**Product:** bench rack with a loose dust lid, for 96 PCR tubes of 0.2 mL

**Who needs it and why**
- Molecular biology labs fill, cap, carry and freeze tubes all day. They want the tubes upright, on the pipette grid and covered against dust.
- The lid need not seal. Users should be able to see through it whether wells are occupied.

**Must fit**
- Polypropylene tubes: 21 mm long to the open rim, 7 mm rim, 6.0 mm straight shoulder, 17° included cone over the lowest 11 mm.
- Grid of 8 × 12 at 9.00 ±0.1 mm (ANSI/SLAS 4).
- Skirted PCR plates: skirt at least 123.2 × 80.9 mm inside, 127.76 × 85.48 mm outside, its edge up to 1 mm below the tube tips.
- Cap strips up to 82 mm long, laid across the rack, with the lid on.

**Use**
- Tubes stand at least 8 mm above the surface around them.
- Caps are pressed shut in the rack with up to 30 N each. A tube then comes out with 2 N or less.
- A thumb pushing 50 N at the middle sags the rack by 1 mm at most.
- The lid comes off with 2 N or less.
- Loaded racks stack five high, with or without lids, and do not slide off. Closed caps need 3 mm above the tube rims.
- The shut rack is carried on gloved fingers: room 18 mm high and 70 mm wide on each long side.
- The user can tell which way round it stands.

**Limits**
- Shut: 165 × 120 × 60 mm. Set: 100 g.
- −80 to +121 °C; water, 70% ethanol, dilute bleach, autoclave (empty, lid off).

**Business**
- 200,000 sets a year.
- Factory cost €1.20 a set, packed, tooling apart.
- We are a laboratory plastics firm with thermoforming, welding, printing, injection and blow moulding, and a toolroom. Sheet metal, machined parts, springs and rubber come from local suppliers.

**Design reasoning**

## What the tubes and thumbs ask for

Three loads matter: 30 N down one tube as its cap shuts, 50 N from a thumb at the middle, and the stack. A loaded set weighs about 1.2 N, so the lowest lid of five carries about 5 N. The pull that frees a tube matters as much, because an empty rack this light lifts with the tube.

The €1.20 leaves no room for hinges, catches or assembly work. I aim for two pieces that only rest on each other.

## Main choices

| Question | Option | Result at the brief's limits |
|---|---|---|
| Body | Solid block with 96 wells | 122 × 80 × 12.9 mm less the wells is about 104 cm³, or 94 g before legs and lid. Loses on the 100 g |
| | **Thin deck with sleeves and webs below** | Whole set 85 g |
| Tube rest | Hang the tube by its rim | The rim lies on the deck, so the tube cannot stand 8 mm proud |
| | Full matching cone | Locks after a cap press (worked below) |
| | **Three short lands and a floor** | Tube stands 9 mm proud and frees at an estimated 0.2 N |
| Lid | Skirt close round the deck | About 81 mm wide inside: too narrow for 82 mm strips and for a plate |
| | **Skirt over an outer rim** | 97 mm clear between its inner ribs |

## Holding a tube without locking it

The tube's cone leans 8.5° a side, and tan 8.5° is 0.15. Polypropylene on itself has friction of about 0.25, so a full cone holds itself. After a 30 N press it needs 30 × (0.247 − 0.148) / (0.247 + 0.148) = 7.5 N to free, against 2 N allowed.

So the cone bears only on three flat lands, 2 mm long, 3 to 5 mm below the deck. The rest of the well's cone stands 0.15 mm off the tube. A 6.2 mm bore round the 6.0 mm shoulder limits tilt.

The tube seats 12 mm deep. A floor 0.1 mm below its tip stops any further push. That 0.1 mm squeezes the tube by 0.1 × 0.15 = 0.015 mm. With an estimated wall stiffness of 130 N/mm, the freeing pull is 0.015 × 130 × (0.25 − 0.15) = 0.2 N, however hard the cap was pressed.

The floor is 0.8 mm thick with a 2 mm drain. Shear round its edge is 30 / (π × 3.0 × 0.8) = 4 MPa, against roughly 17 MPa at which polypropylene yields in shear.

## A deck that bears a thumb

A bare 1.6 mm deck on an 80 mm span would sag about 0.167 × 50 × 80² / (1300 × 1.6³) = 10 mm by the plate formula, before any holes are counted. Twenty webs, 7 mm deep, therefore run through the well centres and tie the sleeves to each other and to the deck walls. They are 0.9 mm thick at the deck, a little over half its thickness, to limit sink marks on top. I estimate 0.9 mm of sag, which is close to the limit. If samples sag more than 1 mm, the webs must be deepened.

## One channel for a plate's skirt and another rack's legs

The deck is 122 × 80 mm on top and 122.2 × 80.2 mm at its foot. The smallest plate skirt passes with 0.3 mm a side in width and 0.5 mm in length. The channel floor lies 13.4 mm below the deck, so a skirt may hang 1.3 mm below the tube tips before it meets the rounded root of the deck wall.

Outside the skirt the channel must also admit the legs of a rack above. A rim of 143 × 103.5 mm leaves room for both. Eight slots drain the channel.

The rim is 5.5 mm high and rises at the corners into guards 14 mm high. The legs sit 1.7 mm inside the rim, so they enter the guards of the rack below with about 0.4 mm a side.

If the feet stood on the channel floor, the upper sleeves would come 0.3 mm below the tube rims. Seats level with the low rim would clear the sleeves, but leave only 1.5 mm over the ends of cap strips longer than 77 mm, which reach under the upper rack's channel floor. A small seat in each corner therefore rises 2 mm above the low rim and carries the feet 27.5 mm above the lower rack's own. With the tube rims 44 mm up, that leaves 27.5 + 20 − 44 = 3.5 mm over the strip ends and 5.6 mm over the wells.

Arches between the legs give fingers 20 mm of height. One deck corner has a 5.5 mm chamfer where the others have 2.5 mm radii, and it marks well H12.

## A lid that only rests

The skirt passes outside the guards with 0.3 to 0.4 mm a side, so the guards lead it down. Ten inner ribs land on the low rim and stop the lid with its skirt 3 mm over the rim, which keeps falling dust out. Nothing latches, so lifting it takes little more than its weight of 0.37 N. The ceiling is 6.1 mm above the tube rims.

Four L-shaped lugs, 2 mm high, keep the feet of a rack above from sliding. The feet stand close inside the skirt, where the lid is stiffest.

## Material and moulds

Polycarbonate would make a clearer lid. It is a third heavier, costs more and loses strength over repeated autoclaving. The cost target decides for polypropylene, left unpigmented so that tubes show through.

A thermoformed lid would need a 2.7 mm sheet to average 1.4 mm after drawing, plus trimming and its scrap on every piece. At 200,000 a year two injection moulds pay better.

| Piece | Material | Process | What it asks of the shape |
|---|---|---|---|
| Base | PP medical, coloured | Injection moulding, two hot tips on the deck | Parting at the rim's lower edge; guards narrow upwards, legs downwards; hollow underside; no undercut |
| Lid | PP medical, natural | Injection moulding, edge gate in the middle of a long side | Parting at the skirt's edge; 1.5° draft inside and out; ribs along the pull |

The hot tips sit in dimples 0.6 mm deep, so their pips stay 0.4 mm below the deck. The lid's edge gate keeps its mark off the top. Nothing is bought in except resin and packing.

## From press to box

1. Mould both pieces, clip the lid's runner and cool them flat.
2. After a day, gauge wells, pitch and flatness on samples.
3. Stand the base on its feet and lower the lid onto it.
4. Bag and box.

## Against the brief

| Target | Verdict |
|---|---|
| 8 × 12 at 9.00 ±0.1 mm | Drawn at 9.00; moulded pitch to be tested |
| Skirted plates | Met: 0.3 mm a side at the tightest, room to 1.3 mm below the tips |
| 82 mm cap strips under the lid | Met: 97 mm |
| Tube 8 mm proud | Met: 9 mm |
| Tube out with 2 N | To be tested; estimate 0.2 N, or about 1 N with a fully round tip |
| 1 mm sag at 50 N | To be tested; estimate 0.9 mm |
| Lid off with 2 N | To be tested for rubbing; weight is 0.37 N |
| 3 mm for caps | Met: stacked bare, 5.6 mm over every well and 3.5 mm over the ends of strips longer than 77 mm; 6.1 mm under the lid |
| Five high without sliding | Guards and lugs locate the feet; full stack to be tested |
| Finger room 18 × 70 mm | Met: 20 mm high, 81 mm wide at the top |
| Which way round | Met with the lid off: chamfered corner; through the hazy lid to be tested |
| Tubes visible through the lid | To be tested; the lid is hazy and needs a clarified grade if they don't show |
| 165 × 120 × 60 mm | Met: 146.6 × 107.1 × 53.5 mm |
| 100 g | Met: 85 g |
| −80 to +121 °C, cleaning agents | Polypropylene suits the agents and the autoclave but is brittle at −80 °C; cycles to be tested |
| €1.20 | Not costed; served by one cheap resin, two straight-pull moulds and no joining parts. Resin, press time and packing must be priced before release |

Weak spots still open:
- A tube with a fully round tip sinks further into the drain and may need about 1 N, enough to lift an empty rack. Narrowing the drain to about 1 mm would bring this to 0.4 N, less than the base weighs; that isn't drawn yet.
- A plate pressed onto all 96 floors may need 96 × 0.2 = 19 N to free, with the rack held down, and nearly five times that if its tips are round. The buyer must say what pull will do.
- The shut lid leaves 2.5 mm of rim bare. A pinch there lifts the lid alone, so the rack must be carried through the arches. The lid needs a mark that says so.
- Polypropylene is brittle at −80 °C and soft at 121 °C. Frozen racks must not be dropped, and autoclaved ones must cool flat. I have yet to ask the buyer whether that is workable; if not, the resin must be tougher in the cold or stiffer in the heat.

design.py (build123d, millimetres) builds the pieces and their assembly, and ends with product, the parts list, where each made piece names the folder of its shop programs. Its other words: bodies: what moves as one, the first standing still; joints: a tree, each at 0 in the pose drawn; after: joints that move first; loose: taken away before the rest moves; stops: copies that meet at the end of a range; order: each copy with the way it comes from, and how far; show: about six seconds of the product at work; carries: the load of its use; yearly: how many are made in a year; spec: the ratings, loads, sizes and flows of such a product; turn: leaves its place by turning.

FILE: design.py
"""Stacking rack for 96 PCR tubes of 0.2 mL, with a lift-off lid: two polypropylene mouldings."""
from math import acos, degrees, radians, sin, tan

from build123d import *


MATERIAL = "PP medical"
WALL = 1.6
DRAFT = 1
RIB_DRAFT = 0.5  # on ribs, webs, legs and the polished deck walls
EDGE_RADIUS, ROOT_RADIUS, RIB_ROOT = 0.4, 0.6, 0.4

# Wells: ANSI/SLAS 4 spacing, for the 0.2 mL PCR tube with its 17 degree cone
COLUMNS, ROWS, PITCH = 12, 8, 9
TUBE, TUBE_CONE, TUBE_TAPER = 6, 11, 8.5
MOUTH, LIP, LEAD_IN = 6.2, 6.8, 0.5
SHOULDER_DEPTH = 1  # the mouth guides the tube's straight part, which stands 9 above the deck
LANDS, LAND_FROM, LAND_TO, RELIEF = 3, 3, 5, 0.15  # the tube's cone bears on these flats only
TIP_GAP, WELL_DRAIN = 0.1, 2  # a pierced floor stops the tip when the cap is pressed shut
WELL_DEPTH = SHOULDER_DEPTH + TUBE_CONE + TIP_GAP
SLEEVE_WALL, WEB_THICK, WEB_DEPTH = 0.8, 0.9, 7  # webs from sleeve to sleeve and to the deck walls

# Deck: it goes inside the skirt of an ANSI/SLAS 1 PCR plate, 123.2 x 80.9 at least
DECK_LENGTH, DECK_WIDTH, DECK_TOP, DECK_CORNER = 122, 80, 35, 2.5
KEY_CHAMFER = 5.5  # marks the corner at well H12

# Hot-tip gates, each sunk in a dimple
GATE_SPACING, DIMPLE, DIMPLE_DEPTH, GATE, PIP_HEIGHT = 54, 3.5, 0.6, 1.4, 0.2

# Rim and its corner guards
LENGTH, WIDTH, CORNER = 143, 103.5, 4.5
RIM_BOTTOM, RIM_TOP, GUARD_TOP = 20, 25.5, 34
GUARD_LENGTH, GUARD_SLOPE, GUARD_BLEND = 17.5, 20, 4
RIM_EDGE = 0.2  # leaves a land of 1 mm for the lid's ribs
CHANNEL_FLOOR = RIM_BOTTOM + WALL
SEAT_THICK, SEAT_REACH, SEAT_FROM_END, SEAT_TOP = 1, 4, 6.5, RIM_TOP + 2  # stacking seats
DRAINS, DRAIN_PITCH, DRAIN_SPAN, DRAIN_LENGTH, DRAIN_WIDTH = 4, 38, 91, 8, 3.5  # in each long channel

# Legs, set in so that they enter the guards of a rack below
LEG_INSET, LEG_WALL = 1.7, 1.7
ARCH_RADIUS, ARCH_FROM_END, SHOULDER_RADIUS, TOE_RADIUS = 15, 25.5, 5.5, 2.5

# Lid: its skirt goes over the rim, and its ribs stand on the rim between the guards
LID_WALL, LID_PLAY, LID_DRAFT = 1.4, 0.4, 1.5
LID_LENGTH, LID_WIDTH = (size + 2 * (LID_PLAY + LID_WALL) for size in (LENGTH, WIDTH))
LID_HEIGHT, LID_CORNER, LID_OVERLAP = 29, 4, 3
RIB_THICK, RIB_REACH, LONG_RIB_PITCH, SHORT_RIB_PITCH = 0.7, 3.5, 36, 48
LUG_LENGTH, LUG_HEIGHT, LUG_WALL, LUG_INSET = 11, 2, 1.3, 1.6
SPOT, SPOT_DEPTH = 6, 0.2  # plain, because the gate is on the skirt's edge and leaves no stub there

SHUT = Pos(0, 0, RIM_TOP - LID_OVERLAP)
LEAN_AT, LEAN_TURN, LEAN_TILT = (55.5, 56.2), 23.5, 19.4
LEANING = Pos(*LEAN_AT, LID_WIDTH / 2 * sin(radians(LEAN_TILT))) * Rot(Z=-LEAN_TURN) * Rot(X=-LEAN_TILT)


def run_out(height, angle):
    """How far a face at this angle to the vertical moves sideways over a height."""
    return height * tan(radians(angle))


def outline(inset=0):
    """Length, width and corner radius of the rim, or of a line inside it."""
    return LENGTH - 2 * inset, WIDTH - 2 * inset, CORNER - inset


def lid_outline(inset=0):
    """Length, width and corner radius of the lid's edge, or of a line inside it."""
    return LID_LENGTH - 2 * inset, LID_WIDTH - 2 * inset, LID_CORNER - inset


def at_height(shapes, z):
    """Those of the edges or faces that lie level at z."""
    return shapes.filter_by(Plane.XY).filter_by_position(Axis.Z, z - 0.01, z + 0.01)


def upright(faces):
    """Those of the faces that run along the pull of the mould."""
    return faces.filter_by(Plane.XY, reverse=True)


def on_tube(depth, beyond=0):
    """Radius and height of a seated tube's cone at a depth below the deck, or of a point beyond it."""
    return TUBE / 2 - run_out(depth - SHOULDER_DEPTH, TUBE_TAPER) + beyond, DECK_TOP - depth


def wells():
    """The room in all the wells: a lead-in, a short bore, a cone with three lands, and a drain."""
    bore_depth = SHOULDER_DEPTH + (RELIEF - (MOUTH - TUBE) / 2) / run_out(1, TUBE_TAPER)
    floor = DECK_TOP - WELL_DEPTH
    with BuildPart() as well:
        with BuildSketch(Plane.XZ):
            Polygon((0, DECK_TOP), (LIP / 2, DECK_TOP), (MOUTH / 2, DECK_TOP - LEAD_IN),
                    on_tube(bore_depth, RELIEF), on_tube(WELL_DEPTH, RELIEF), (WELL_DRAIN / 2, floor),
                    (WELL_DRAIN / 2, floor - SLEEVE_WALL), (0, floor - SLEEVE_WALL), align=None)
        revolve()
        # Each land lies on the tube's cone, with a ramp above it and a drafted run-out below
        ramp = LAND_TO - LAND_FROM
        radius, height = on_tube(LAND_TO)
        with BuildSketch(*[Plane.YZ.rotated((0, 0, 180 + 360 * land / LANDS)) for land in range(LANDS)]):
            Polygon(on_tube(LAND_FROM), (radius, height), (radius - run_out(ramp, DRAFT), height - ramp),
                    on_tube(LAND_FROM - ramp, LEAD_IN), align=None)
        extrude(amount=MOUTH / 4, both=True, mode=Mode.SUBTRACT)
    return [place * well.part for place in GridLocations(PITCH, PITCH, COLUMNS, ROWS)]


def make_base():
    sides = ((Plane.XZ, LENGTH), (Plane.YZ, WIDTH))
    parting = Plane.XY.offset(RIM_BOTTOM)
    ceiling = DECK_TOP - WALL
    with BuildPart() as base:
        # Skirt, from which the legs are cut
        with BuildSketch(parting):
            RectangleRounded(*outline(LEG_INSET))
            RectangleRounded(*outline(LEG_INSET + LEG_WALL), mode=Mode.SUBTRACT)
        extrude(amount=-RIM_BOTTOM)
        draft(upright(base.faces()), -parting, RIB_DRAFT)

        # Channel floor, which joins legs, rim and deck
        with BuildSketch(parting):
            RectangleRounded(*outline(WALL / 2))
        extrude(amount=WALL)
        fillet(at_height(base.faces(), RIM_BOTTOM).sort_by(SortBy.AREA)[-1].edges(), ROOT_RADIUS)

        # Legs: an arch through each side, from rounded toes up to the shoulders
        for plane, side in sides:
            span = side - 2 * ARCH_FROM_END
            with BuildSketch(plane):
                SlotCenterToCenter(span, 2 * ARCH_RADIUS)
                Rectangle(span, 2 * RIM_BOTTOM)
                with Locations((0, ARCH_RADIUS + SHOULDER_RADIUS)), GridLocations(span, 0, 2, 1):
                    Circle(SHOULDER_RADIUS, mode=Mode.SUBTRACT)
            extrude(amount=LENGTH, both=True, mode=Mode.SUBTRACT)
        toes = at_height(base.edges(), 0).filter_by(lambda edge: edge.length < WALL)
        fillet(toes, TOE_RADIUS)

        # Rim: a wall that is cut down between the corner guards
        with BuildSketch(parting):
            RectangleRounded(*outline())
            RectangleRounded(*outline(WALL), mode=Mode.SUBTRACT)
        extrude(amount=GUARD_TOP - RIM_BOTTOM)
        draft(upright(base.faces(Select.LAST)), parting, DRAFT)
        rise = GUARD_TOP - RIM_TOP
        for plane, side in sides:
            low = side / 2 - GUARD_LENGTH
            high = low + run_out(rise, GUARD_SLOPE)
            with BuildSketch(plane):
                Polygon((-low, RIM_TOP), (low, RIM_TOP), (high, GUARD_TOP), (-high, GUARD_TOP), align=None)
            extrude(amount=LENGTH, both=True, mode=Mode.SUBTRACT)
        ends = at_height(base.edges(), RIM_TOP) + at_height(base.edges(), GUARD_TOP)
        fillet(ends.filter_by(lambda edge: edge.length < WALL), GUARD_BLEND)
        fillet(at_height(base.edges(), GUARD_TOP), RIM_EDGE)

        # Deck, cored out from below
        spread = 2 * run_out(DECK_TOP - RIM_BOTTOM, RIB_DRAFT)
        with BuildSketch(parting) as deck:
            Rectangle(DECK_LENGTH + spread, DECK_WIDTH + spread)
            toward_key = Axis((0, 0, 0), (1, -1, 0))
            fillet(deck.vertices().sort_by(toward_key)[:-1], DECK_CORNER)
            chamfer(deck.vertices().sort_by(toward_key)[-1], KEY_CHAMFER)
        extrude(amount=DECK_TOP - RIM_BOTTOM, taper=RIB_DRAFT)
        with BuildSketch(parting):
            add(deck.sketch_local)
            offset(amount=-WALL)
        extrude(amount=ceiling - RIM_BOTTOM, taper=RIB_DRAFT, mode=Mode.SUBTRACT)
        for z, radius in ((CHANNEL_FLOOR, ROOT_RADIUS), (DECK_TOP, EDGE_RADIUS)):
            fillet(at_height(base.edges(), z), radius)

        # A seat in each corner carries a rack above, so that its wells clear the caps below
        with BuildSketch(Plane.XY.offset(CHANNEL_FLOOR)):
            with GridLocations(LENGTH - 2 * SEAT_FROM_END, WIDTH - WALL - SEAT_REACH, 2, 2):
                SlotOverall(SEAT_REACH, SEAT_THICK, rotation=90)
        extrude(amount=SEAT_TOP - CHANNEL_FLOOR, taper=RIB_DRAFT)
        roots = base.edges(Select.NEW)
        fillet(roots - at_height(roots, SEAT_TOP), RIB_ROOT)

        # Drain slots in the channel floor, behind the long rims
        with BuildSketch(Plane.XY.offset(CHANNEL_FLOOR)):
            with GridLocations(DRAIN_PITCH, DRAIN_SPAN, DRAINS, 2):
                SlotOverall(DRAIN_LENGTH, DRAIN_WIDTH)
        extrude(amount=-WALL, taper=DRAFT, mode=Mode.SUBTRACT)

        # Webs and sleeves under the deck, with eased roots
        for plane, count, run in ((Plane.XZ, COLUMNS, DECK_WIDTH), (Plane.YZ, ROWS, DECK_LENGTH)):
            with BuildSketch(plane):
                with Locations((0, ceiling - WEB_DEPTH / 2)), GridLocations(PITCH, 0, count, 1):
                    Trapezoid(WEB_THICK, WEB_DEPTH, 90 - RIB_DRAFT, rotation=180)
            extrude(amount=(run - WALL) / 2, both=True)
        (foot, bottom), (root, _) = (on_tube(depth, RELIEF + SLEEVE_WALL) for depth in (WELL_DEPTH + SLEEVE_WALL, WALL))
        with Locations((0, 0, (bottom + ceiling) / 2)), GridLocations(PITCH, PITCH, COLUMNS, ROWS):
            Cone(foot, root, ceiling - bottom)
        chamfer(at_height(base.edges(), ceiling), RIB_ROOT)
        add(wells(), mode=Mode.SUBTRACT)

        # Two gates: a pad below, and a dimple above with its pip
        with GridLocations(GATE_SPACING, 0, 2, 1):
            with Locations((0, 0, ceiling - DIMPLE_DEPTH / 2)):
                Cone(GATE / 2, DIMPLE / 2, DIMPLE_DEPTH)
            with Locations((0, 0, DECK_TOP - DIMPLE_DEPTH / 2)):
                Cone(DIMPLE / 2 - DIMPLE_DEPTH, DIMPLE / 2, DIMPLE_DEPTH, mode=Mode.SUBTRACT)
            with Locations((0, 0, DECK_TOP - DIMPLE_DEPTH + PIP_HEIGHT / 2)):
                Cylinder(GATE / 2, PIP_HEIGHT)
    return base.part


def make_lid():
    ceiling = LID_HEIGHT - LID_WALL
    with BuildPart() as lid:
        # Top and skirt
        with BuildSketch():
            RectangleRounded(*lid_outline())
        extrude(amount=LID_HEIGHT, taper=LID_DRAFT)
        with BuildSketch():
            RectangleRounded(*lid_outline(LID_WALL))
        extrude(amount=ceiling, taper=LID_DRAFT, mode=Mode.SUBTRACT)
        for z, radius in ((ceiling, ROOT_RADIUS), (LID_HEIGHT, EDGE_RADIUS)):
            fillet(at_height(lid.edges(), z), radius)

        # Ribs: three on each long wall, two on each short wall
        with BuildPart(mode=Mode.PRIVATE) as rib:
            Box(RIB_THICK, RIB_REACH, ceiling - LID_OVERLAP, align=(Align.CENTER, Align.CENTER, Align.MIN))
            draft(upright(rib.faces()), -Plane.XY, RIB_DRAFT)
        length, width, _ = lid_outline(LID_WALL + RIB_REACH / 2)
        for grid, turn in (((LONG_RIB_PITCH, width, 3, 2), 0), ((length, SHORT_RIB_PITCH, 2, 2), 90)):
            with Locations((0, 0, LID_OVERLAP)), GridLocations(*grid):
                add(rib.part, rotation=(0, 0, turn))
            roots = lid.edges(Select.NEW)
            fillet(roots - at_height(roots, LID_OVERLAP), RIB_ROOT)

        # Corner lugs, which go round the feet of a rack above
        with BuildSketch(Plane.XY.offset(LID_HEIGHT)):
            RectangleRounded(*lid_outline(LUG_INSET))
            RectangleRounded(*lid_outline(LUG_INSET + LUG_WALL), mode=Mode.SUBTRACT)
            Rectangle(LID_LENGTH - 2 * LUG_LENGTH, LID_WIDTH, mode=Mode.SUBTRACT)
            Rectangle(LID_LENGTH, LID_WIDTH - 2 * LUG_LENGTH, mode=Mode.SUBTRACT)
        extrude(amount=LUG_HEIGHT)
        draft(upright(lid.faces(Select.LAST)), Plane.XY.offset(LID_HEIGHT), LID_DRAFT)
        top = at_height(lid.faces(), LID_HEIGHT)[0]
        fillet(top.inner_wires().edges(), RIB_ROOT)

        # Shallow spot in the middle of the top
        with Locations((0, 0, LID_HEIGHT - SPOT_DEPTH / 2)):
            Cone(SPOT / 2 - 3 * SPOT_DEPTH, SPOT / 2, SPOT_DEPTH, mode=Mode.SUBTRACT)
    return lid.part


def hand_move():
    move = SHUT * LEANING.inverse()
    turn = move.wrapped.Transformation().GetRotation()
    axis, half = Vector(turn.X(), turn.Y(), turn.Z()).normalized(), acos(turn.W())
    drop = -move.position.dot(axis) / axis.Z
    chord = move.position + Vector(0, 0, drop)
    return (chord + axis.cross(chord) / tan(half)) / 2, axis, degrees(2 * half), drop


if __name__ == "__main__":
    assembly = Compound(children=[
        Location() * make_base(),  # Base-1
        LEANING * make_lid(),  # Lid-1
    ])

SWING_CENTRE, SWING_AXIS, SWING, DROP = hand_move()
LIFT = 15
LID_WEIGHT, BASE_WEIGHT, TUBE_WEIGHT = 0.37, 0.47, 0.002  # newtons
LID_GRIP = (LEANING * Pos(0, run_out(LID_HEIGHT / 2, LID_DRAFT) - LID_WIDTH / 2, LID_HEIGHT / 2)).position
SET_WEIGHT = BASE_WEIGHT + LID_WEIGHT
STACK_DEPTH = GUARD_TOP - SEAT_TOP
# However hard its cap is pressed, a tube sinks only to the floor, and its thin wall gives at the three lands
CAP_PRESS, FRICTION, WALL_RATE = 20, 0.25, 130  # newtons; PP on PP; N/mm of a 0.25 wall, all lands together
BREAKAWAY = round(WALL_RATE * run_out(TIP_GAP, TUBE_TAPER) * (FRICTION - run_out(1, TUBE_TAPER)), 1)
SEATED = SHOULDER_DEPTH + TUBE_CONE
UNDER_RIM = [0, -DRAIN_SPAN / 2, RIM_BOTTOM]
WELL_H1 = [-(COLUMNS - 1) * PITCH / 2, -(ROWS - 1) * PITCH / 2, DECK_TOP]

product = {
    "name": "96-well 0.2 mL PCR tube rack with lid",
    "yearly": 200000,
    "pieces": {
        "Base": {"folder": "base", "material": MATERIAL, "finish": "#12869a plastic"},
        "Lid": {"folder": "lid", "material": MATERIAL, "finish": "frosted clear plastic"},
    },
    "bodies": {"base": ["Base-1"], "lid": ["Lid-1"]},
    "joints": [{"name": "lid", "type": "turn-slide", "on": "base", "moves": "lid", "loose": True,
                "at": SWING_CENTRE, "axis": [0, 0, 1], "about": SWING_AXIS,
                "range": {"slide": [-DROP, LIFT], "turn": [0, SWING]}, "after": {"lid.turn": SWING}}],
    "stops": [{"joint": "lid.slide", "at": -DROP, "between": ["Lid-1", "Base-1"]}],
    "order": [{"put": ["Base-1"]}, {"put": ["Lid-1"], "from": [0, 0, 1], "travel": 40}],
    "show": [
        {"move": {"lid.slide": LIFT}, "seconds": 0.6},
        {"move": {"lid.turn": SWING}, "seconds": 1.1},
        {"move": {"lid.slide": -DROP}, "seconds": 1.2},
        {"move": {"lid.slide": -DROP}, "seconds": 0.8},
        {"move": {"lid.slide": LIFT}, "seconds": 1},
        {"move": {"lid.turn": 0}, "seconds": 1},
        {"move": {"lid.slide": 0}, "seconds": 0.5},
    ],
    "carries": [{"on": ["Base-1"], "newtons": 50}],  # a thumb closing tube caps
    "spec": {
        "grams": 85,
        "mates": [["Base-1", "tube 0.2 hole"], ["Base-1", "pitch 9"]],
        "wetted": ["Base-1", "Lid-1"],  # only spills and cleaning wet them, never the sample
        "meets": ["water", "ethanol", "bleach", "autoclave"],
        "range_c": [-80, 121],
        "loads": [{"on": "Base-1", "newtons": 50, "way": [0, 0, -1], "at": [0, 0, DECK_TOP]}],
        "acts": [
            {"act": "plate lid off", "joint": "lid.slide", "from": -DROP, "to": 0, "grip": "Lid-1", "at": LID_GRIP,
             "hold": "Base-1", "by": [], "curve": [[-DROP, LID_WEIGHT], [0, LID_WEIGHT]], "source": "worked"},
            {"act": "tube into hole", "mate": "tube 0.2", "at": WELL_H1, "hold": "Base-1",
             "by": ["Base-1"], "curve": [[0, 0], [SEATED - 0.1, 0], [SEATED, 0.1]], "source": "worked"},
            # The cap is the tube's own, and the rack only carries the push
            {"act": "snap cap close", "mate": "tube 0.2", "at": WELL_H1, "hold": "Base-1",
             "by": ["the tube's own cap bead"], "curve": [[0, 0], [1.5, CAP_PRESS], [2, 5]], "source": "usual value"},
            {"act": "plate lid on", "joint": "lid.slide", "from": 0, "to": -DROP, "grip": "Lid-1", "at": LID_GRIP,
             "hold": "Base-1", "by": [], "curve": [[0, -LID_WEIGHT], [-DROP, -LID_WEIGHT]], "source": "worked"},
            # The shut rack is carried on fingers put through the arches, and stacked here on a rack without a lid
            {"act": "lift", "grip": "Base-1", "at": UNDER_RIM, "by": [],
             "curve": [[0, SET_WEIGHT], [50, SET_WEIGHT]], "source": "worked"},
            {"act": "stack", "mate": "a second rack", "grip": "Base-1", "at": UNDER_RIM, "by": [],
             "curve": [[0, -SET_WEIGHT], [STACK_DEPTH, -SET_WEIGHT]], "source": "worked"},
            {"act": "unstack", "mate": "a second rack", "grip": "Base-1", "at": UNDER_RIM, "by": [],
             "curve": [[0, SET_WEIGHT], [STACK_DEPTH, SET_WEIGHT]], "source": "worked"},
            {"act": "tube from hole", "mate": "tube 0.2", "at": WELL_H1, "hold": "Base-1",
             "by": ["Base-1"], "curve": [[0, BREAKAWAY], [0.1, TUBE_WEIGHT], [20, TUBE_WEIGHT]], "source": "worked"},
        ],
    },
}
